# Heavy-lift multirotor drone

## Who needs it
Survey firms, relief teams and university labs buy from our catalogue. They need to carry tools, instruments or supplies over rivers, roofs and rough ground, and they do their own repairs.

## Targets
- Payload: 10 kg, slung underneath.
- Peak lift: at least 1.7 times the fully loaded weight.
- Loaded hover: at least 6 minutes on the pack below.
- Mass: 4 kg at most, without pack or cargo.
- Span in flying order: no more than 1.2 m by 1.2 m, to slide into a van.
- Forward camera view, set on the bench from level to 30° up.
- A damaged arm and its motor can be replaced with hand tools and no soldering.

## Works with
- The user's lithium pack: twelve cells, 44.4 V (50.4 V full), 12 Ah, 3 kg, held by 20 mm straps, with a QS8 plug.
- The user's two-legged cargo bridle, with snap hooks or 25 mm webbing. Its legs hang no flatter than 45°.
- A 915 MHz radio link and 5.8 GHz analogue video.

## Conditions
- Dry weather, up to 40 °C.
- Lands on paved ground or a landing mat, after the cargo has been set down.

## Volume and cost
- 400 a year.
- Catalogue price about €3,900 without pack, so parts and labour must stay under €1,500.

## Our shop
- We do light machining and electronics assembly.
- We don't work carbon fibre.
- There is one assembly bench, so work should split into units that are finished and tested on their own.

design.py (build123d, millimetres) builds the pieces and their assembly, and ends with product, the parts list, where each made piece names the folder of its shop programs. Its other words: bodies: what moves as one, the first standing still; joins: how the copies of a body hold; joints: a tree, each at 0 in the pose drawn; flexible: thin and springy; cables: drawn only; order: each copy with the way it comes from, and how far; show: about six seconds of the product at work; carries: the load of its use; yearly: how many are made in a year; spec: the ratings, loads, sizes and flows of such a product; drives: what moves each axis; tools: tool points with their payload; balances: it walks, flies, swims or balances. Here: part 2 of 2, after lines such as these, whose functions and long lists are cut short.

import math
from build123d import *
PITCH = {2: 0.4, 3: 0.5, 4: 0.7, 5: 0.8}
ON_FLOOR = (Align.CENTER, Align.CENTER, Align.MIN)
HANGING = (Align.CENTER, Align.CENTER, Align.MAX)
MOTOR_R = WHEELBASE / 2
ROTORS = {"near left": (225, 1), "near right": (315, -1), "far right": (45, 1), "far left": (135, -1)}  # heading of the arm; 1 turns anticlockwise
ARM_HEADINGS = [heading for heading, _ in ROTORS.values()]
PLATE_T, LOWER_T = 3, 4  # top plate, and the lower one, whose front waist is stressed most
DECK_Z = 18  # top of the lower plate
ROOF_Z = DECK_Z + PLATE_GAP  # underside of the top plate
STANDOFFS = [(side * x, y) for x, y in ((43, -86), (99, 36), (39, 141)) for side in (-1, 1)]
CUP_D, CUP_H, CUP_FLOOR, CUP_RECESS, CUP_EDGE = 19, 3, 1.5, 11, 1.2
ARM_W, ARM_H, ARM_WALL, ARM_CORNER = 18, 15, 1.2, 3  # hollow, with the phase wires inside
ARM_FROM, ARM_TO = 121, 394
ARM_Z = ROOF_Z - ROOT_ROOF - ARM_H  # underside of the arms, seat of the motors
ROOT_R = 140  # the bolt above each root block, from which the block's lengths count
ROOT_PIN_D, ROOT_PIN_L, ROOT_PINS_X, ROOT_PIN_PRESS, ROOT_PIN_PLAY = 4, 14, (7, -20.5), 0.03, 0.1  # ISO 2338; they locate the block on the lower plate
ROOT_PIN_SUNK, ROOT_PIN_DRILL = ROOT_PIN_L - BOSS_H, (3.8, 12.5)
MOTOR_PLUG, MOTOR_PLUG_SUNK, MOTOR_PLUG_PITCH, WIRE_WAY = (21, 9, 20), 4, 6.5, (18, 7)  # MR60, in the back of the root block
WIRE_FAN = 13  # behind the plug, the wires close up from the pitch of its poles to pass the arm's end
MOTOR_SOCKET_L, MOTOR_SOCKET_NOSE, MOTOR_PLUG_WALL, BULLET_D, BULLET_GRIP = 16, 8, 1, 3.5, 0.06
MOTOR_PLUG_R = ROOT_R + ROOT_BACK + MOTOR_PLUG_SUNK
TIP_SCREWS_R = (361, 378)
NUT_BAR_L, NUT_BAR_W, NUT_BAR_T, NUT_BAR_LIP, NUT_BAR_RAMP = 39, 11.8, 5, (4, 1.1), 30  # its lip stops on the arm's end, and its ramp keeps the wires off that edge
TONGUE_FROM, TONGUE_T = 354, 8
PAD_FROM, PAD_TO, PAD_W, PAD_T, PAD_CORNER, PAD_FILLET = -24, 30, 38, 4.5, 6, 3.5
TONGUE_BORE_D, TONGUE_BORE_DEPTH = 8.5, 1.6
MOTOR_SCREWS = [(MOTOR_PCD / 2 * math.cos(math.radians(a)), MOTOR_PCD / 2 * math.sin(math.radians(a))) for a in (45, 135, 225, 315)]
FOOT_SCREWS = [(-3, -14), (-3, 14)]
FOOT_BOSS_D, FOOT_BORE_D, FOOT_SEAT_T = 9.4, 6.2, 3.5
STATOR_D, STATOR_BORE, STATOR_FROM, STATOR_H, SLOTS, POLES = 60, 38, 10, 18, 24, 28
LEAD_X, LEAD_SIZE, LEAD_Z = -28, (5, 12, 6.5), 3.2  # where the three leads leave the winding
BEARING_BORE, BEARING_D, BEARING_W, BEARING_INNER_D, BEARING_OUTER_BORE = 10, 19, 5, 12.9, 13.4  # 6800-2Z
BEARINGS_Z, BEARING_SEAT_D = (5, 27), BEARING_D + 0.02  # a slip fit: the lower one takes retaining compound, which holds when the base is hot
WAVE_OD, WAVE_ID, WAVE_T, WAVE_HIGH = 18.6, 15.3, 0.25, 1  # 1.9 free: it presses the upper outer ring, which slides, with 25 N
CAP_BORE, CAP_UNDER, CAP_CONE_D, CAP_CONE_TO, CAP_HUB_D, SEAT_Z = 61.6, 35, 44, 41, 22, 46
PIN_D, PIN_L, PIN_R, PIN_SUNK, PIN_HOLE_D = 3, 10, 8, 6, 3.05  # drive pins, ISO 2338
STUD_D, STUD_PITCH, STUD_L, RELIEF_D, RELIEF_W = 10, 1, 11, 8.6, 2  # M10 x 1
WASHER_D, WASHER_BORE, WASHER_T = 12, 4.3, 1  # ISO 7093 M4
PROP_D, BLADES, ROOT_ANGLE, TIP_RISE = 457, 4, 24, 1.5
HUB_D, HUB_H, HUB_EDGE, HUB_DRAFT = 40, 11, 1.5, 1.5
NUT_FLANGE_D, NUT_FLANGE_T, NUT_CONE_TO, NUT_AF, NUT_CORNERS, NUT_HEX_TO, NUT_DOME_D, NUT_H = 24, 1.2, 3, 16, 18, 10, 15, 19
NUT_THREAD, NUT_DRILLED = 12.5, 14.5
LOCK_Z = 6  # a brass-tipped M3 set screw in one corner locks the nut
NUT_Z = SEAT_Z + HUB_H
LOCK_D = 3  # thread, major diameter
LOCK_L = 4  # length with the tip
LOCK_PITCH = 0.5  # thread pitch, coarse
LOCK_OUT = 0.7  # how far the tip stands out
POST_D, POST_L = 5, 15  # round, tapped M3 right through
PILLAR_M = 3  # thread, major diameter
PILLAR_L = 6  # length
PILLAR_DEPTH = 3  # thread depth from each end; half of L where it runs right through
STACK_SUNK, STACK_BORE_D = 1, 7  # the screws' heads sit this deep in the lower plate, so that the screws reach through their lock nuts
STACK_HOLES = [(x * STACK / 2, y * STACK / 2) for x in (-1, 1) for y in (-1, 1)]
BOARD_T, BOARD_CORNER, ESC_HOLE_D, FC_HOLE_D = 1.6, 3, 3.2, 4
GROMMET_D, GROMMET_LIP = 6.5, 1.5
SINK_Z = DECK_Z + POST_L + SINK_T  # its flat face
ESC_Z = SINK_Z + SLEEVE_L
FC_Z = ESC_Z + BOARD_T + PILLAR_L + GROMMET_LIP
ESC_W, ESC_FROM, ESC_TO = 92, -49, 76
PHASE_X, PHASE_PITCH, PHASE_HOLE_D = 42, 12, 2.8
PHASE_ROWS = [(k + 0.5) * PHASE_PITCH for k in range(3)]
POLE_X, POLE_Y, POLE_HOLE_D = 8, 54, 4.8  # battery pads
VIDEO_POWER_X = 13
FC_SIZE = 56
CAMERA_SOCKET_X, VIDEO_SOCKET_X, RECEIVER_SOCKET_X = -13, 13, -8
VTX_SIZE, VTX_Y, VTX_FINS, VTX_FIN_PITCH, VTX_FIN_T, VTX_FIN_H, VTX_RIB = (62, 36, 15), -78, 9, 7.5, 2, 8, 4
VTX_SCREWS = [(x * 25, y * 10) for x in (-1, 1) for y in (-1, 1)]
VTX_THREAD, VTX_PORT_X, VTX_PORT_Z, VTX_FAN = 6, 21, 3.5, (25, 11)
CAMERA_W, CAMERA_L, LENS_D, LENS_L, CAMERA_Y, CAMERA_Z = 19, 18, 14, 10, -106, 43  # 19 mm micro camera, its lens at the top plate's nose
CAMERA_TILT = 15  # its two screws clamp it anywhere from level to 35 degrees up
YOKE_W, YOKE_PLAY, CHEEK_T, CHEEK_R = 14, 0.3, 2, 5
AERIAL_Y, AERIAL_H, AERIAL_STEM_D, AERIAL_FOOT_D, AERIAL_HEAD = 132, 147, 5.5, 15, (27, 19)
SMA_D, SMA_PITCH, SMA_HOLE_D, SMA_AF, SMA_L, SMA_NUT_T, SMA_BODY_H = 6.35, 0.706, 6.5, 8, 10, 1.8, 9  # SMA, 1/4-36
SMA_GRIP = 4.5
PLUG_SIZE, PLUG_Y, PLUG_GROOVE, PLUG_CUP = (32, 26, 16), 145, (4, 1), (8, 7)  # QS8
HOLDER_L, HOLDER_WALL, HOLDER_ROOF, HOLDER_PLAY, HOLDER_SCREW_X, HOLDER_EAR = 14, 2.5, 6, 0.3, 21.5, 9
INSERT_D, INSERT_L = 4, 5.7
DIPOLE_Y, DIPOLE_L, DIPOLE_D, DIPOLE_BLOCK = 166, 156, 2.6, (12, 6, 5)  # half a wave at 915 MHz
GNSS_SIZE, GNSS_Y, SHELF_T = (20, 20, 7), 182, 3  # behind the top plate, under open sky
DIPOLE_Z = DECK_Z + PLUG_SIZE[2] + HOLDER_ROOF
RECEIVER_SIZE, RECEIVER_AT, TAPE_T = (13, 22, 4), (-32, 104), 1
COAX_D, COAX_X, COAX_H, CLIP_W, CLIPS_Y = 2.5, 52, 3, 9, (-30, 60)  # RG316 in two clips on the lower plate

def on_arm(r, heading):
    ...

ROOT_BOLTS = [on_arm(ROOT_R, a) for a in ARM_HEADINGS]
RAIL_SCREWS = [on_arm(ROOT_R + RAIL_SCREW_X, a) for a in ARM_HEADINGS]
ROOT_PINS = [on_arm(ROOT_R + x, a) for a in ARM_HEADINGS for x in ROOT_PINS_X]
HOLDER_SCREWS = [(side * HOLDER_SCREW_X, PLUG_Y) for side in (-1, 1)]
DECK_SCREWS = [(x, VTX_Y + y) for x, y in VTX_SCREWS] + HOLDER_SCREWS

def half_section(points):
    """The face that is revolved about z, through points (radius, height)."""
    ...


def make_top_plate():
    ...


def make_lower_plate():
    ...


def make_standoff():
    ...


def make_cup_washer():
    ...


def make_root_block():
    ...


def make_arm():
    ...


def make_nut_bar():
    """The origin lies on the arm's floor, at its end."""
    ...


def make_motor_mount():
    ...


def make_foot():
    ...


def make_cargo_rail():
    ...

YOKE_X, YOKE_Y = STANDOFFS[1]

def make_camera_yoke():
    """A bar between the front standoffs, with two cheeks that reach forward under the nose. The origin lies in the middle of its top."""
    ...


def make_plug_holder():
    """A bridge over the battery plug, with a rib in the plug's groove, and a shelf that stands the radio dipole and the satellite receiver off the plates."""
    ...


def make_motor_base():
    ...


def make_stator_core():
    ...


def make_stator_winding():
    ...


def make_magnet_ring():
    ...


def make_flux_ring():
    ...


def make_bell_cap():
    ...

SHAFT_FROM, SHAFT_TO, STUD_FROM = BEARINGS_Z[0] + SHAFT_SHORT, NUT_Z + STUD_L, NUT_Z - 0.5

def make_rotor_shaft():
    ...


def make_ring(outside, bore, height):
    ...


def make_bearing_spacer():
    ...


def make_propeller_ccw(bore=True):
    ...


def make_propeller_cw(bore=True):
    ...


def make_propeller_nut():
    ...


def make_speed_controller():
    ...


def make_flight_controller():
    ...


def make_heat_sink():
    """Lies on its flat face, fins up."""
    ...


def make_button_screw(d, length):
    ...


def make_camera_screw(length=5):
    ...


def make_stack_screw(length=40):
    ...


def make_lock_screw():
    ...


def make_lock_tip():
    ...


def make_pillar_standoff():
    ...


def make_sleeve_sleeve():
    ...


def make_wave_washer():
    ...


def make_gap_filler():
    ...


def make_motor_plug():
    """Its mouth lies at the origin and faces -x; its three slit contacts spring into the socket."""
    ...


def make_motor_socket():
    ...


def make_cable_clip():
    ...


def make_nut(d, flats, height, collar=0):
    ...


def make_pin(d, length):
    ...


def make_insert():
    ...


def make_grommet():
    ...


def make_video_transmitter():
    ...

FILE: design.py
def make_camera():
    with BuildPart() as camera:
        Box(CAMERA_W, CAMERA_L, CAMERA_W)
        fillet(camera.edges().filter_by(Axis.Y), 2)
        with BuildSketch(Plane.XZ.offset(CAMERA_L / 2)):
            Circle(6)  # M12 lens barrel
        extrude(amount=LENS_L - 4)
        with BuildSketch(Plane.XZ.offset(CAMERA_L / 2 + LENS_L - 4)):
            Circle(LENS_D / 2)
        extrude(amount=4)
        with Locations((0, -CAMERA_L / 2 - LENS_L - 8, 0)):
            Sphere(9.5, mode=Mode.SUBTRACT)
        with GridLocations(CAMERA_W, 0, 2, 1):
            Cylinder(1, 8, rotation=(0, 90, 0), mode=Mode.SUBTRACT)
    return camera.part


def make_aerial_socket():
    with BuildPart() as socket:
        with BuildSketch():
            RegularPolygon(SMA_AF / 2, 6, major_radius=False)
        extrude(amount=-2)
        Box(6, 6, SMA_BODY_H, align=HANGING)
        Cylinder(SMA_D / 2, SMA_L, align=ON_FLOOR)
        with Locations((4, 0, 3 - SMA_BODY_H)):
            Cylinder(1.8, 8, rotation=(0, 90, 0))
    return socket.part


AERIAL_Z = ROOF_Z + SMA_L - SMA_GRIP


def make_aerial():
    top, (across, high) = ROOF_Z + PLATE_T + AERIAL_H - AERIAL_Z, AERIAL_HEAD
    with BuildPart() as aerial:
        revolve(half_section([(0, 0), (AERIAL_FOOT_D / 2, 0), (AERIAL_FOOT_D / 2, 1.5), (SMA_AF / 2, SMA_GRIP + 1), (AERIAL_STEM_D / 2, SMA_GRIP + 3), (0, SMA_GRIP + 3)]), Axis.Z)
        Cylinder(AERIAL_STEM_D / 2, top - high / 2, align=ON_FLOOR)
        with Locations((0, 0, top - high - 3)):
            Cone(AERIAL_STEM_D / 2, 7, 5, align=ON_FLOOR)
        with BuildSketch(Plane.XZ):
            with Locations((0, top - high / 2)):
                Ellipse(across / 2, high / 2)
            split(bisect_by=Plane.YZ)
        revolve(axis=Axis.Z)
        Cylinder(SMA_D / 2, SMA_GRIP, align=ON_FLOOR, mode=Mode.SUBTRACT)
    return aerial.part


def make_battery_plug():
    (w, length, h), (groove, deep), (cup_d, cup_l) = PLUG_SIZE, PLUG_GROOVE, PLUG_CUP
    with BuildPart() as plug:
        Box(w, length, h, align=ON_FLOOR)
        chamfer(plug.edges().filter_by(Axis.Y).group_by(Axis.X)[-1], 3)  # the key
        Box(w, groove, h, align=ON_FLOOR, mode=Mode.SUBTRACT)
        Box(w - 2 * deep, groove, h - deep, align=ON_FLOOR)
        with BuildSketch(Plane.XZ.offset(-length / 2)):
            with Locations((0, h / 2)):
                RectangleRounded(w - 4, h - 4, 3)
                with GridLocations(2 * POLE_X, 0, 2, 1):
                    Circle(cup_d / 2, mode=Mode.SUBTRACT)
        extrude(amount=length / 2 - groove, mode=Mode.SUBTRACT)
        with Locations((0, -length / 2 - cup_l / 2, h / 2)), GridLocations(2 * POLE_X, 0, 2, 1):
            Cylinder(cup_d / 2, cup_l, rotation=(90, 0, 0))
    return plug.part


def make_block(width, length, height):
    with BuildPart() as block:
        with BuildSketch():
            RectangleRounded(width, length, 1)
        extrude(amount=height)
    return block.part


def make_dipole():
    with BuildPart() as dipole:
        Box(*DIPOLE_BLOCK, align=ON_FLOOR)
        with Locations((0, 0, DIPOLE_BLOCK[2] / 2)):
            Cylinder(DIPOLE_D / 2, DIPOLE_L, rotation=(0, 90, 0))
    return dipole.part


if __name__ == "__main__":
    UPSIDE_DOWN = Rot(180, 0, 0)
    arms = [Rot(0, 0, heading) for heading in ARM_HEADINGS]
    seats = [arm * Pos(MOTOR_R, 0, ARM_Z) for arm in arms]
    bells = [Pos(seat.position) for seat in seats]
    belly, lid = DECK_Z - LOWER_T, ROOF_Z + PLATE_T

    standoff, cup, root, tube, nut_bar, mount, foot, rail = make_standoff(), make_cup_washer(), make_root_block(), make_arm(), make_nut_bar(), make_motor_mount(), make_foot(), make_cargo_rail()
    base, core, winding, magnets, ring, cap = make_motor_base(), make_stator_core(), make_stator_winding(), make_magnet_ring(), make_flux_ring(), make_bell_cap()
    shaft, spacer, pin, washer = make_rotor_shaft(), make_bearing_spacer(), make_pin(PIN_D, PIN_L), make_ring(WASHER_D, WASHER_BORE, WASHER_T)
    inner, outer, wave = make_ring(BEARING_INNER_D, BEARING_BORE, BEARING_W), make_ring(BEARING_D, BEARING_OUTER_BORE, BEARING_W), make_wave_washer()
    ccw, cw, dome_nut = make_propeller_ccw(), make_propeller_cw(), make_propeller_nut()
    m3x8, m4x8, m4x12, m5x8, m5x12, m5x16 = (make_button_screw(*size) for size in ((3, 8), (4, 8), (4, 12), (5, 8), (5, 12), (5, 16)))
    stack_screw, post, sleeve, pillar, filler = make_stack_screw(), make_ring(POST_D, 3, POST_L), make_sleeve_sleeve(), make_pillar_standoff(), make_gap_filler()
    grommet, lock_nut, camera_screw, insert, clip = make_grommet(), make_nut(3, 5.5, 2.4, 1.6), make_camera_screw(), make_insert(), make_cable_clip()
    root_pin, motor_plug, motor_socket = make_pin(ROOT_PIN_D, ROOT_PIN_L), make_motor_plug(), make_motor_socket()
    plugs, sides = [arm * Pos(MOTOR_PLUG_R - MOTOR_PLUG[2], 0, ARM_Z + ARM_H / 2) for arm in arms], [Rot(0, 0, 180), Rot(0, 0, 0)]
    lock_screw, lock_tip, locks = make_lock_screw(), make_lock_tip(), [bell * Pos(STUD_D / 2, 0, NUT_Z + LOCK_Z) * Rot(0, 90, 0) for bell in bells]

    assembly = Compound(children=[
        Pos(0, 0, belly) * make_lower_plate(),  # Lower plate-1
        Pos(0, 0, ROOF_Z) * make_top_plate(),  # Top plate-1
        *[side * Pos(0, 0, DECK_Z) * rail for side in sides],  # Cargo rail
        *[Pos(x, y, DECK_Z) * standoff for x, y in STANDOFFS],  # Standoff
        *[arm * Pos(ROOT_R, 0, DECK_Z) * root for arm in arms],  # Root block
        *[Pos(x, y, DECK_Z + ROOT_PIN_SUNK - ROOT_PIN_L) * root_pin for x, y in ROOT_PINS],  # Root pin
        *[Pos(x, y, lid) * cup for x, y in STANDOFFS + ROOT_BOLTS],  # Cup washer
        *[Pos(x, y, lid + CUP_FLOOR) * m5x12 for x, y in STANDOFFS],  # Top screw
        *[Pos(x, y, lid + CUP_FLOOR) * m5x8 for x, y in ROOT_BOLTS],  # Arm bolt
        *[Pos(x, y, belly) * UPSIDE_DOWN * m5x12 for x, y in STANDOFFS + ROOT_BOLTS],  # Belly screw
        *[Pos(x, y, belly) * UPSIDE_DOWN * m5x16 for x, y in RAIL_SCREWS],  # Rail screw
        *[arm * Pos(ARM_FROM, 0, ARM_Z + ARM_H / 2) * tube for arm in arms],  # Arm
        *[arm * Pos(ARM_TO, 0, ARM_Z + ARM_WALL) * nut_bar for arm in arms],  # Nut bar
        *[plug * motor_plug for plug in plugs],  # Motor plug
        *[plug * motor_socket for plug in plugs],  # Motor socket
        *[seat * mount for seat in seats],  # Motor mount
        *[arm * Pos(r, 0, ARM_Z - TONGUE_T + TONGUE_BORE_DEPTH) * UPSIDE_DOWN * m4x12 for arm in arms for r in TIP_SCREWS_R],  # Mount screw
        *[seat * Pos(x, y, -PAD_T) * UPSIDE_DOWN * m4x12 for seat in seats for x, y in MOTOR_SCREWS],  # Motor screw
        *[seat * Pos(0, 0, -ARM_Z) * foot for seat in seats],  # Foot
        *[seat * Pos(x, y, -PAD_T - FOOT_SEAT_T) * UPSIDE_DOWN * m3x8 for seat in seats for x, y in FOOT_SCREWS],  # Foot screw
        *[seat * base for seat in seats],  # Motor base
        *[seat * core for seat in seats],  # Stator core
        *[seat * winding for seat in seats],  # Stator winding
        *[bell * Pos(0, 0, z) * outer for bell in bells for z in BEARINGS_Z],  # Bearing outer ring
        *[bell * Pos(0, 0, z) * inner for bell in bells for z in BEARINGS_Z],  # Bearing inner ring
        *[bell * Pos(0, 0, BEARINGS_Z[0] + BEARING_W) * spacer for bell in bells],  # Bearing spacer
        *[bell * Pos(0, 0, BEARINGS_Z[1] - WAVE_HIGH) * wave for bell in bells],  # Wave washer
        *[bell * shaft for bell in bells],  # Rotor shaft
        *[bell * Pos(0, 0, BEARINGS_Z[0] - WASHER_T) * washer for bell in bells],  # Shaft washer
        *[bell * Pos(0, 0, BEARINGS_Z[0] - WASHER_T) * UPSIDE_DOWN * m4x8 for bell in bells],  # Shaft screw
        *[bell * cap for bell in bells],  # Bell cap
        *[bell * ring for bell in bells],  # Flux ring
        *[bell * magnets for bell in bells],  # Magnet ring
        *[bell * Pos(x, 0, SEAT_Z - PIN_SUNK) * pin for bell in bells for x in (-PIN_R, PIN_R)],  # Drive pin
        *[bell * Pos(0, 0, SEAT_Z + HUB_H / 2) * ccw for bell in bells[0::2]],  # Propeller CCW
        *[bell * Pos(0, 0, SEAT_Z + HUB_H / 2) * cw for bell in bells[1::2]],  # Propeller CW
        *[bell * Pos(0, 0, NUT_Z) * dome_nut for bell in bells],  # Propeller nut
        *[lock * lock_screw for lock in locks],  # Lock screw
        *[lock * lock_tip for lock in locks],  # Lock tip
        *[Pos(x, y, belly + STACK_SUNK) * UPSIDE_DOWN * stack_screw for x, y in STACK_HOLES],  # Stack screw
        *[Pos(x, y, DECK_Z) * post for x, y in STACK_HOLES],  # Stack post
        Pos(0, 0, SINK_Z) * UPSIDE_DOWN * make_heat_sink(),  # Heat sink-1
        *[side * Pos(0, 0, SINK_Z) * filler for side in sides],  # Gap filler
        *[Pos(x, y, SINK_Z) * sleeve for x, y in STACK_HOLES],  # Stack sleeve
        Pos(0, 0, ESC_Z) * make_speed_controller(),  # Speed controller-1
        *[Pos(x, y, ESC_Z + BOARD_T) * pillar for x, y in STACK_HOLES],  # Stack pillar
        Pos(0, 0, FC_Z) * make_flight_controller(),  # Flight controller-1
        *[Pos(x, y, FC_Z) * grommet for x, y in STACK_HOLES],  # Grommet
        *[Pos(x, y, FC_Z + BOARD_T + GROMMET_LIP) * lock_nut for x, y in STACK_HOLES],  # Stack nut
        Pos(0, VTX_Y, DECK_Z) * make_video_transmitter(),  # Video transmitter-1
        *[Pos(x, y, belly) * UPSIDE_DOWN * m3x8 for x, y in DECK_SCREWS],  # Deck screw
        Pos(0, YOKE_Y, ROOF_Z) * make_camera_yoke(),  # Camera yoke-1
        Pos(0, CAMERA_Y, CAMERA_Z) * Rot(-CAMERA_TILT, 0, 0) * make_camera(),  # Camera-1
        *[Pos(side * (CAMERA_W / 2 + CHEEK_T), CAMERA_Y, CAMERA_Z) * Rot(0, side * 90, 0) * camera_screw for side in (-1, 1)],  # Camera screw
        Pos(0, PLUG_Y, DECK_Z) * make_battery_plug(),  # Battery plug-1
        Pos(0, PLUG_Y, DECK_Z) * make_plug_holder(),  # Plug holder-1
        *[Pos(x, y, DECK_Z) * UPSIDE_DOWN * insert for x, y in HOLDER_SCREWS],  # Insert
        Pos(*RECEIVER_AT, DECK_Z) * make_block(*RECEIVER_SIZE[:2], TAPE_T),  # Receiver tape-1
        Pos(*RECEIVER_AT, DECK_Z + TAPE_T) * make_block(*RECEIVER_SIZE),  # Receiver-1
        Pos(0, DIPOLE_Y, DIPOLE_Z) * make_dipole(),  # Dipole-1
        Pos(0, GNSS_Y, DIPOLE_Z) * make_block(*GNSS_SIZE),  # Satellite receiver-1
        *[Pos(COAX_X, y, DECK_Z) * clip for y in CLIPS_Y],  # Cable clip
        Pos(0, AERIAL_Y, ROOF_Z) * make_aerial_socket(),  # Aerial socket-1
        Pos(0, AERIAL_Y, lid) * make_nut(SMA_D, SMA_AF, SMA_NUT_T),  # Aerial nut-1
        Pos(0, AERIAL_Y, AERIAL_Z) * make_aerial(),  # Aerial-1
    ])


# ================================================================ product
def copies(name, first, last=None):
    return [f"{name}-{k}" for k in range(first, (last or first) + 1)]


def of_drive(name, k, each=1):
    """The copies of a piece that belong to drive k."""
    return copies(name, each * (k - 1) + 1, each * k)


def propeller_of(k):
    return f"Propeller {'CCW' if k % 2 else 'CW'}-{(k + 1) // 2}"


def thread(male, d, pitch, start, end):
    return {"male": male, "d": d, "pitch": pitch, "from": list(start), "to": list(end)}


def put(names, way=None, travel=None):
    return {"put": names, "from": list(way), "travel": travel} if way else {"put": names}


UP, DOWN = (0, 0, 1), (0, 0, -1)
DRIVES = list(enumerate(ROTORS, 1))


def arm_steps(k):
    """Each arm is finished on the bench. The motor's leads go through the clear tube as the drive slides on, and are then soldered to the plug."""
    one = lambda name: of_drive(name, k)
    outer_rings, inner_rings = of_drive("Bearing outer ring", k, 2), of_drive("Bearing inner ring", k, 2)
    outward, inward = [(*on_arm(r, ARM_HEADINGS[k - 1]), 0) for r in (1, -1)]
    return [
        {"group": f"bell {k}", "steps": [put(one("Bell cap")), put(one("Rotor shaft"), DOWN, 45), put(of_drive("Drive pin", k, 2), UP, 30), put(one("Flux ring"), DOWN, 40),
                                         put(one("Magnet ring"), DOWN, 40)]},
        {"group": f"drive {k}", "steps": [put(one("Motor base")), put([outer_rings[0], inner_rings[0]], DOWN, 20), put(one("Bearing spacer"), UP, 30), put(one("Wave washer"), UP, 15),
                                          put([outer_rings[1], inner_rings[1]], UP, 15), put(one("Stator core") + one("Stator winding"), UP, 40), put([f"@bell {k}"], UP, 45),
                                          put(one("Shaft washer"), DOWN, 15), put(one("Shaft screw"), DOWN, 20), put(one("Motor mount"), DOWN, 20),
                                          put(of_drive("Motor screw", k, 4), DOWN, 20), put(one("Foot"), DOWN, 20), put(of_drive("Foot screw", k, 2), DOWN, 45)]},
        {"group": f"arm {k}", "steps": [put(one("Root block")), put(of_drive("Root pin", k, 2), DOWN, 20), put(one("Arm"), outward, 40), put(one("Nut bar"), outward, 50),
                                        put([f"@drive {k}"], outward, 60), put(of_drive("Mount screw", k, 2), DOWN, 20), put(one("Motor plug"), inward, 10)]},
        put([f"@arm {k}"], UP, 30), put([f"Belly screw-{len(STANDOFFS) + k}", *one("Rail screw")], DOWN, 25), put(one("Motor socket"), inward, 10),
    ]


# Every screw into a metal thread takes medium-strength thread locker.
# Each bell is spun and balanced to grade G6.3 with epoxy putty inside its cap's skirt before it goes on, and each propeller with putty in its hub's pockets.
# The speed controller comes with the battery plug and the four motor sockets on their leads: nothing is soldered in the airframe.
ORDER = [
    put(["Lower plate-1"]), put(copies("Stack screw", 1, 4), DOWN, 45), put(copies("Stack post", 1, 4), UP, 45),
    put(copies("Standoff", 1, 6), UP, 20), put(copies("Belly screw", 1, 6), DOWN, 20),
    put(["Video transmitter-1"], UP, 45), put(copies("Deck screw", 1, 4), DOWN, 15), put(["Receiver tape-1"], UP, 45), put(["Receiver-1"], UP, 45), put(copies("Cable clip", 1, 2), UP, 45),
    put(["Heat sink-1"], UP, 45), put(copies("Stack sleeve", 1, 4), UP, 30), put(copies("Gap filler", 1, 2), UP, 30),
    put(["Speed controller-1"], UP, 40), put(copies("Stack pillar", 1, 4), UP, 25), put(["Battery plug-1"], UP, 45),
    {"group": "holder", "steps": [put(["Plug holder-1"]), put(copies("Insert", 1, 2), DOWN, 12), put(["Dipole-1"], UP, 10), put(["Satellite receiver-1"], UP, 10)]},
    put(["@holder"], UP, 45), put(copies("Deck screw", 5, 6), DOWN, 15),
    put(copies("Cargo rail", 1, 2), UP, 45), *[step for k, _ in DRIVES for step in arm_steps(k)],
    {"group": "flight controller", "steps": [put(["Flight controller-1"]), put(copies("Grommet", 1, 4), UP, 10)]},
    put(["@flight controller"], UP, 40), put(copies("Stack nut", 1, 4), UP, 20),
    {"group": "camera", "steps": [put(["Camera yoke-1"]), put(["Camera-1"], DOWN, 25), put(["Camera screw-1"], (-1, 0, 0), 10), put(["Camera screw-2"], (1, 0, 0), 10)]},
    put(["@camera"], UP, 45),
    {"group": "lid", "steps": [put(["Top plate-1"]), put(["Aerial socket-1"], DOWN, 15), put(["Aerial nut-1"], UP, 15)]},
    put(["@lid"], UP, 80), put(copies("Cup washer", 1, 10), UP, 15), put(copies("Top screw", 1, 6) + copies("Arm bolt", 1, 4), UP, 35), put(["Aerial-1"], UP, 15),
    put([propeller_of(k) for k, _ in DRIVES], UP, 30), put(copies("Propeller nut", 1, 4), UP, 15),
    *[put(of_drive("Lock screw", k) + of_drive("Lock tip", k), (1, 0, 0), 6) for k, _ in DRIVES],
]


def cable(d, finish, *points):
    return {"d": d, "finish": finish, "through": [["frame", list(at), list(Vector(way).normalized())] for at, way in points]}


def lead(colours, pitch, *points):
    """The cores of a plug's lead, side by side."""
    shifts = [pitch * (k - (len(colours) - 1) / 2) for k in range(len(colours))]
    return [cable(0.7 * pitch, f"{colour} plastic", *[((x + shift, y, z), way) for (x, y, z), way in points]) for colour, shift in zip(colours, shifts)]


def phase_wires(heading, lane):
    """One phase of a motor, in two runs: under the bell, up the nut bar's ramp and along the arm to the plug; and from the socket to its pad."""
    turn = lambda *v: tuple(Vector(*v).rotate(Axis.Z, heading))
    sx, sy = (math.copysign(1, v) for v in on_arm(1, heading))
    side, inward, middle, over_bar = sx * sy * (lane - 1), turn(-1, 0, 0), ARM_Z + ARM_H / 2, ARM_Z + ARM_WALL + NUT_BAR_T + PHASE_D / 2 + 0.5
    across, pole = side * (PHASE_D + 0.3), side * MOTOR_PLUG_PITCH
    return [cable(PHASE_D, "black silicone", (turn(MOTOR_R + LEAD_X, across, ARM_Z + LEAD_Z), inward), (turn(ARM_TO - 6, across, over_bar), inward),
                  (turn(TONGUE_FROM - 4, across, over_bar), inward), (turn(MOTOR_PLUG_R + WIRE_FAN, across, middle), inward), (turn(MOTOR_PLUG_R, pole, middle), inward)),
            cable(PHASE_D, "black silicone", (turn(MOTOR_PLUG_R - MOTOR_PLUG[2] - MOTOR_SOCKET_L, pole, middle), inward),
                  ((sx * (PHASE_X + 13 - 5 * lane), sy * (PHASE_ROWS[lane] + 22 - 2 * lane), ESC_TOP + 6), (-0.15 * sx, -sy, -0.15)),
                  ((sx * PHASE_X, sy * PHASE_ROWS[lane], ESC_TOP + PHASE_D / 2), (-sx * (1 - 0.35 * lane), -sy, -0.1)))]


PHASE_D, BATTERY_D = 3.4, 6.5  # 14 AWG and 8 AWG in silicone
ESC_TOP, FC_TOP, FC_EDGE = ESC_Z + BOARD_T, FC_Z + BOARD_T, FC_SIZE / 2
FORE, AFT, LEFT, RIGHT = (0, -1, 0), (0, 1, 0), (-1, 0, 0), (1, 0, 0)
VTX_BACK, VTX_PORT, SOCKET_H, OVER_CANS = VTX_Y + VTX_SIZE[1] / 2 + 1, DECK_Z + VTX_PORT_Z, 1.5, ESC_TOP + 14.5
CAMERA_BACK = Vector(0, CAMERA_L / 2, 0).rotate(Axis.X, -CAMERA_TILT)

# Supply rails
#   44.4 V (50.4 V full), 80 A at rated torque, 180 A for seconds: the user's 12S pack -> QS8 anti-spark plug, the only hard disconnect -> two 8 AWG leads -> speed controller
#     The motors' path has no fuse, since one that blew would drop the craft. Each channel has a shunt and a thermistor: its processor holds the phase current to 45 A and the speed
#     to 6,700 rpm, cuts each pulse at 49 A, and eases off from 100 C. The flight controller reads the pack's voltage and current
#   12 V for flight, 1 A (0.45 A used): a fuse and a 100 V step-down converter of its own -> gate drivers, flight controller (eight-way harness), 3.3 V converter -> motor processors
#   12 V for video, 2 A (1.5 A used): a second fuse and converter -> video transmitter with its fan (two-core lead), which stays at 25 mW until the craft is armed
#   5 V, 1 A (0.35 A used): step-down converter on the flight controller -> receiver, satellite receiver, camera (behind a fuse), 3.3 V regulator -> processor, sensors, on-screen display
# Motors 1 to 4: channels 1 to 4 of the speed controller -> three 14 AWG leads -> MR60 plug at the arm's root -> three leads inside the arm; 25 A rated, 45 A at peak.
#   No encoders (back-EMF), no brakes (electric braking)
# Gyro, accelerometer and barometer lie on the flight controller; satellite receiver -> four-core lead -> flight controller
# Camera -> three-core lead -> flight controller -> three-core lead -> transmitter -> coaxial lead -> aerial
# Stop: the radio's arming switch -> dipole -> receiver -> four-core lead -> flight controller, which stops all four channels
# Loss of signal: the craft flies back to where it took off and lands; without a satellite fix it levels and sinks at 1 m/s. The motors stop only on the ground
# The signal leads' keyed plugs are left undrawn
CABLES = [
    *[run for heading in ARM_HEADINGS for lane in range(3) for run in phase_wires(heading, lane)],
    *[cable(BATTERY_D, colour, ((x, PLUG_Y - PLUG_SIZE[1] / 2 - PLUG_CUP[1], DECK_Z + PLUG_SIZE[2] / 2), FORE), ((x, ESC_TO + 4, ESC_Z - BATTERY_D / 2 - 2), FORE),
            ((x, POLE_Y, ESC_Z - BATTERY_D / 2), FORE)) for x, colour in ((POLE_X, "red silicone"), (-POLE_X, "black silicone"))],
    *lead(["red", "black", "white", "white", "white", "white", "blue", "yellow"], 1, ((0, ESC_FROM, ESC_TOP + SOCKET_H), FORE), ((0, ESC_FROM - 6, (ESC_TOP + FC_TOP) / 2 + SOCKET_H), UP),
          ((0, ESC_FROM, FC_TOP + SOCKET_H), AFT), ((0, -FC_EDGE, FC_TOP + SOCKET_H), AFT)),
    *lead(["red", "black"], 2, ((VIDEO_POWER_X, ESC_FROM, ESC_TOP + 2.5), FORE), ((VIDEO_POWER_X + 2, ESC_FROM - 6, SINK_Z), DOWN), ((VTX_PORT_X - 2.5, VTX_BACK + 7, VTX_PORT + 6), DOWN),
          ((VTX_PORT_X - 2.5, VTX_BACK, VTX_PORT), FORE)),
    *lead(["white", "black", "yellow"], 1, ((VIDEO_SOCKET_X, -FC_EDGE, FC_TOP + SOCKET_H), FORE), ((VTX_PORT_X + 2.5, ESC_FROM - 5, ESC_TOP + 2), DOWN),
          ((VTX_PORT_X + 2.5, VTX_BACK + 5, VTX_PORT + 6), DOWN), ((VTX_PORT_X + 2.5, VTX_BACK, VTX_PORT), FORE)),
    *lead(["red", "black", "yellow"], 1, ((CAMERA_SOCKET_X, -FC_EDGE, FC_TOP + SOCKET_H), FORE), ((CAMERA_SOCKET_X, ESC_FROM - 6, FC_TOP), FORE), ((-4, YOKE_Y + 6, CAMERA_Z - 3), FORE),
          ((-4, CAMERA_Y + CAMERA_BACK.Y, CAMERA_Z + CAMERA_BACK.Z), -CAMERA_BACK)),
    *lead(["white", "green", "black", "red"], 1, ((RECEIVER_SOCKET_X, FC_EDGE, FC_TOP + SOCKET_H), AFT), ((-16, ESC_TO - 16, OVER_CANS), AFT), ((-20, ESC_TO - 2, OVER_CANS), AFT),
          ((RECEIVER_AT[0] + 4, ESC_TO + 8, ESC_Z), DOWN), ((RECEIVER_AT[0], RECEIVER_AT[1] - RECEIVER_SIZE[1] / 2, DECK_Z + TAPE_T + 2), AFT)),
    *lead(["white", "green", "black", "red"], 1, ((-RECEIVER_SOCKET_X, FC_EDGE, FC_TOP + SOCKET_H), AFT), ((-RECEIVER_SOCKET_X, ESC_TO - 16, OVER_CANS), AFT),
          ((-RECEIVER_SOCKET_X, ESC_TO, OVER_CANS), AFT), ((-RECEIVER_SOCKET_X, AERIAL_Y, DIPOLE_Z + 5.5), AFT), ((-RECEIVER_SOCKET_X, GNSS_Y - GNSS_SIZE[1] / 2, DIPOLE_Z + 5.5), AFT)),
    cable(1.2, "black plastic", ((RECEIVER_AT[0], RECEIVER_AT[1] + RECEIVER_SIZE[1] / 2, DECK_Z + TAPE_T + 2), AFT), ((-10, PLUG_Y - HOLDER_L, DIPOLE_Z + 2.5), (0.3, 1, 0.1)),
          ((0, DIPOLE_Y - DIPOLE_BLOCK[1] / 2, DIPOLE_Z + 2.5), AFT)),
    cable(COAX_D, "brown plastic", ((VTX_SIZE[0] / 2 + 3, VTX_Y + VTX_SIZE[1] / 4, VTX_PORT), RIGHT), ((COAX_X, ESC_FROM - 1, DECK_Z + COAX_H), AFT),
          ((COAX_X, CLIPS_Y[1] + CLIP_W, DECK_Z + COAX_H), AFT),
          ((34, AERIAL_Y - 20, ROOF_Z - 14), (-0.4, 1, 0.45)), ((8, AERIAL_Y, ROOF_Z + 3 - SMA_BODY_H), LEFT)),
]

CARBON, GUNMETAL, BLACK = "#2a332b plastic", "#3a403b anodised", "black anodised"
LAMINATE = "phenolic laminate"
TUBE = "aluminium 6061-T6"
NYLON = "PA6-GF30"
SET_SCREW = "set screw with brass tip M3 x 4, socket 1.5"
STATOR = "wound outrunner motor stator 6018, 24 slots, 170 KV, 12S, 50 A"
RATED_TORQUE, PEAK_TORQUE, PEAK_RPM, PEAK_THRUST, PAYLOAD_KG, BATTERY_KG = 1.4, 2.5, 6700, 79, 10, 3
CLIMB = 20  # newtons a kilogram at full thrust


def made(name, material, finish, **more):
    return {name: {"folder": name.lower().replace(" ", "_"), "material": material, "finish": finish, **more}}


product = {
    "name": "D18-4X heavy-lift quadcopter",
    "yearly": 400,
    "pieces": {
        **made("Lower plate", LAMINATE, CARBON), **made("Top plate", LAMINATE, CARBON), **made("Camera yoke", "PA12", "black plastic"),
        **made("Cargo rail", "aluminium 7075-T6", BLACK), **made("Standoff", "aluminium 6061-T6", GUNMETAL), **made("Root block", "aluminium 6061-T6", GUNMETAL),
        **made("Cup washer", "aluminium 6061-T6", "aluminium"), **made("Arm", TUBE, "#2c332d anodised"), **made("Nut bar", "aluminium 6061-T6", "aluminium"),
        **made("Motor mount", "aluminium 6061-T6", GUNMETAL), **made("Foot", "TPU", "#363a37 plastic"), **made("Plug holder", "PA12", "black plastic"),
        **made("Heat sink", "aluminium 6063-T6", BLACK),
        **made("Motor base", "aluminium 6061-T6", BLACK), **made("Bell cap", "aluminium 6061-T6", GUNMETAL), **made("Flux ring", "mild steel S235", "#3a403b paint"),
        **made("Bearing spacer", "aluminium 6061-T6", "aluminium"),

        **made("Rotor shaft", "stainless steel 420", "stainless steel", threads=[thread(True, STUD_D, STUD_PITCH, (0, 0, SHAFT_TO), (0, 0, STUD_FROM))]),
        **made("Propeller nut", "aluminium 7075-T6", GUNMETAL, threads=[thread(False, STUD_D, STUD_PITCH, (0, 0, 0), (0, 0, NUT_THREAD)),
                                                                      thread(False, LOCK_D, LOCK_PITCH, (NUT_CORNERS / 2, 0, LOCK_Z), (STUD_D / 2, 0, LOCK_Z))]),
        **made("Propeller CCW", NYLON, "#2e372f plastic"), **made("Propeller CW", NYLON, "#2e372f plastic"),
        **made("Speed controller", "FR4", "black plastic"), **made("Flight controller", "FR4", "blue plastic"),
        "Stator core": {"bought": STATOR, "material": "electrical steel", "finish": "grey steel", "grams": 112},
        "Stator winding": {"bought": STATOR, "material": "copper", "finish": "copper", "grams": 46},
        "Magnet ring": {"bought": "outrunner motor rotor magnets, 28 arcs N45SH in a spacer cage, 63.6 x 60.6 x 18", "material": "neodymium", "finish": "nickel", "grams": 33},
        "Bearing outer ring": {"bought": "BEARING 6800"}, "Bearing inner ring": {"bought": "BEARING 6800"},
        "Shaft washer": {"bought": "large washer ISO 7093 M4", "material": "stainless steel", "finish": "stainless steel", "grams": 0.8},
        "Lock screw": {"bought": SET_SCREW, "material": "steel, 45H", "finish": "black steel", "grams": 0.12, "threads": [thread(True, LOCK_D, LOCK_PITCH, (0, 0, LOCK_OUT), (0, 0, LOCK_L))]},
        "Lock tip": {"bought": SET_SCREW, "material": "brass", "finish": "brass", "grams": 0.02},
        "Cable clip": {"bought": "self-adhesive cable clip 9 x 9, for 2.5 mm", "material": "PA6", "finish": "black plastic", "grams": 0.2},
        "Drive pin": {"bought": f"ISO2338 {PIN_D}x{PIN_L}"}, "Root pin": {"bought": f"ISO2338 {ROOT_PIN_D}x{ROOT_PIN_L}"},
        "Wave washer": {"bought": "wave spring washer for bearing 626, 18.6 x 15.3 x 0.25, 25 N", "material": "spring steel", "finish": "bright steel", "grams": 0.172, "flexible": True},
        "Motor plug": {"bought": "MR60-M motor connector, 3 poles, keyed, 30 A, 60 A peak", "material": "PA6", "finish": "black plastic", "grams": 4.5},
        "Motor socket": {"bought": "MR60-F motor connector, 3 poles, keyed, 30 A, 60 A peak", "material": "PA6", "finish": "black plastic", "grams": 4.5},
        **{name: {"bought": size, "finish": "stainless steel"} for name, size in (("Top screw", "ISO7380 M5x12"), ("Arm bolt", "ISO7380 M5x8"))},
        **{name: {"bought": size} for name, size in (
            ("Belly screw", "ISO7380 M5x12"), ("Rail screw", "ISO7380 M5x16"), ("Mount screw", "ISO7380 M4x12"), ("Motor screw", "ISO7380 M4x12"),
            ("Shaft screw", "ISO7380 M4x8"), ("Foot screw", "ISO7380 M3x8"), ("Deck screw", "ISO7380 M3x8"), ("Stack screw", "ISO10642 M3x40"), ("Camera screw", "ISO4762 M2x5"),
            ("Stack nut", "ISO10511 M3"), ("Insert", f"INSERT M3x{INSERT_L}"))},
        "Stack post": {"bought": "round standoff M3 x 15, tapped through, outside 5, aluminium", "material": "aluminium", "finish": BLACK, "grams": 0.6,
                       "threads": [thread(False, 3, PITCH[3], (0, 0, 0), (0, 0, POST_L))]},
        "Stack sleeve": {"bought": "aluminium round spacer M3 x 3, plain, outside 6", "material": "aluminium", "finish": "aluminium", "grams": 0.16},
        "Stack pillar": {"bought": "hexagon standoff M3 x 6, female-female, 5.5 across flats, brass", "material": "brass", "finish": "brass", "grams": 1.05,
                         "threads": [thread(False, PILLAR_M, PITCH[PILLAR_M], (0, 0, end), (0, 0, PILLAR_DEPTH)) for end in (0, PILLAR_L)]},
        "Gap filler": {"bought": "thermal pad, dispensed silicone gap filler, 6 W/mK, insulating", "material": "silicone", "finish": "grey silicone", "grams": 5.6},
        "Grommet": {"bought": "silicone grommet M3 for a 4 mm hole, 1.6 mm board", "material": "silicone", "finish": "blue silicone", "grams": 0.1, "flexible": True},
        "Video transmitter": {"bought": "video transmitter 5.8 GHz, 25 mW to 5 W, 12 V 1.5 A, finned case with fan", "material": "aluminium", "finish": BLACK, "grams": 45,
                              "threads": [thread(False, 3, PITCH[3], (x, y, 0), (x, y, VTX_THREAD)) for x, y in VTX_SCREWS]},
        "Camera": {"bought": "analogue FPV camera 19 x 19, 1500 TVL, 5 V 0.2 A, brass M2 side threads", "material": "ABS", "finish": "black plastic", "grams": 8,
                   "threads": [thread(False, 2, PITCH[2], (side * CAMERA_W / 2, 0, 0), (side * (CAMERA_W / 2 - 4), 0, 0)) for side in (-1, 1)]},
        "Aerial": {"bought": "5.8 GHz circularly polarised aerial, 150 mm, SMA", "material": "ABS", "finish": "#343a35 plastic", "grams": 12,
                   "threads": [thread(False, SMA_D, SMA_PITCH, (0, 0, 0), (0, 0, SMA_GRIP))]},
        "Aerial socket": {"bought": "SMA bulkhead socket, right-angle, on RG316", "material": "brass", "finish": "nickel", "grams": 4,
                          "threads": [thread(True, SMA_D, SMA_PITCH, (0, 0, SMA_L), (0, 0, 0))]},
        "Aerial nut": {"bought": "SMA panel nut 1/4-36", "material": "brass", "finish": "nickel", "grams": 0.4, "threads": [thread(False, SMA_D, SMA_PITCH, (0, 0, 0), (0, 0, SMA_NUT_T))]},
        "Battery plug": {"bought": "QS8-S anti-spark battery connector, 2 poles, 110 A, 200 A peak, 500 V", "material": "PA6", "finish": "black plastic", "grams": 20},
        "Receiver": {"bought": "radio receiver 915 MHz, 5 V 0.1 A, sleeved", "material": "FR4", "finish": "black plastic", "grams": 2},
        "Receiver tape": {"bought": "double-sided foam tape 13 x 22 x 1", "material": "foam", "finish": "grey foam", "grams": 0.1},
        "Dipole": {"bought": "T dipole aerial 915 MHz, 156 mm, U.FL lead", "material": "PVC", "finish": "black plastic", "grams": 3},
        "Satellite receiver": {"bought": "GNSS receiver with patch aerial, 20 x 20 x 7, 5 V 0.05 A", "material": "FR4", "finish": "black plastic", "grams": 8},
    },
    "bodies": {
        "frame": ["Lower plate-1"],
        **{f"{name} rotor": [propeller_of(k), *of_drive("Bearing inner ring", k, 2), *of_drive("Drive pin", k, 2),
                             *[f"{piece}-{k}" for piece in ("Rotor shaft", "Bearing spacer", "Shaft washer", "Shaft screw", "Bell cap", "Flux ring", "Magnet ring", "Propeller nut", "Lock screw", "Lock tip")]]
           for k, name in DRIVES},
    },
    "joins": [
        *[[f"{a}-{k}", f"{b}-{k}", how] for k, _ in DRIVES for a, b, how in (
            ("Stator core", "Motor base", "glue"), ("Magnet ring", "Flux ring", "glue"), ("Flux ring", "Bell cap", "glue"), ("Rotor shaft", "Bell cap", "press"),
            ("Arm", "Root block", "glue"), ("Nut bar", "Arm", "glue"), ("Motor plug", "Root block", "glue"), ("Motor socket", "Motor plug", "press"))],
        *[[pin, f"Root block-{k}", "press"] for k, _ in DRIVES for pin in of_drive("Root pin", k, 2)],
        *[[f"Shaft screw-{k}", f"Rotor shaft-{k}", "glue"] for k, _ in DRIVES],  # thread locker, which a key undoes
        *[[of_drive("Bearing outer ring", k, 2)[0], f"Motor base-{k}", "glue"] for k, _ in DRIVES],  # the lower one, which takes the thrust
        *[[pin, f"Bell cap-{k}", "glue"] for k, _ in DRIVES for pin in of_drive("Drive pin", k, 2)],
        *[[insert, "Plug holder-1", "press"] for insert in copies("Insert", 1, 2)],  # knurled, and melted in with a hot tip
        *[[clip, "Lower plate-1", "glue"] for clip in copies("Cable clip", 1, 2)],
        ["Receiver tape-1", "Lower plate-1", "glue"], ["Receiver-1", "Receiver tape-1", "glue"], ["Dipole-1", "Plug holder-1", "glue"], ["Satellite receiver-1", "Plug holder-1", "glue"],
        *[[filler, "Heat sink-1", "glue"] for filler in copies("Gap filler", 1, 2)],  # it cures where it is laid
    ],
    "joints": [{"name": name, "type": "hinge", "on": "frame", "moves": f"{name} rotor", "at": [*on_arm(MOTOR_R, heading), ARM_Z + STATOR_FROM + STATOR_H / 2], "axis": [0, 0, hand]}
               for name, (heading, hand) in ROTORS.items()],
    "drives": [{"joint": name, "by": [f"Stator core-{k}", f"Magnet ring-{k}"], "rated": RATED_TORQUE, "peak": PEAK_TORQUE, "speed": PEAK_RPM * 6} for k, name in DRIVES],
    "tools": [{"on": "Cargo rail-1", "at": [0, 0, DECK_Z], "payload_kg": PAYLOAD_KG}],  # midway between the two eyes
    "balances": True,
    "carries": [{"on": copies("Cargo rail", 1, 2), "newtons": CLIMB * PAYLOAD_KG}, {"on": ["Top plate-1"], "newtons": CLIMB * BATTERY_KG}],
    "cables": CABLES,
    "order": ORDER,
    "show": [{"move": {name: 180 for name in ROTORS}, "seconds": 1.5}, {"move": {name: 1080 for name in ROTORS}, "seconds": 1.5, "steady": True},
             {"move": {name: 3960 for name in ROTORS}, "seconds": 3, "steady": True}],
    "spec": {
        "grams": 3450,
        "size": [2 * on_arm(MOTOR_R, 45)[0] + PROP_D] * 2 + [ROOF_Z + PLATE_T + AERIAL_H],
        "volts": 44.4,
        "loads": [{"on": f"Propeller nut-{k}", "newtons": PEAK_THRUST, "way": list(UP)} for k, _ in DRIVES],
    },
}
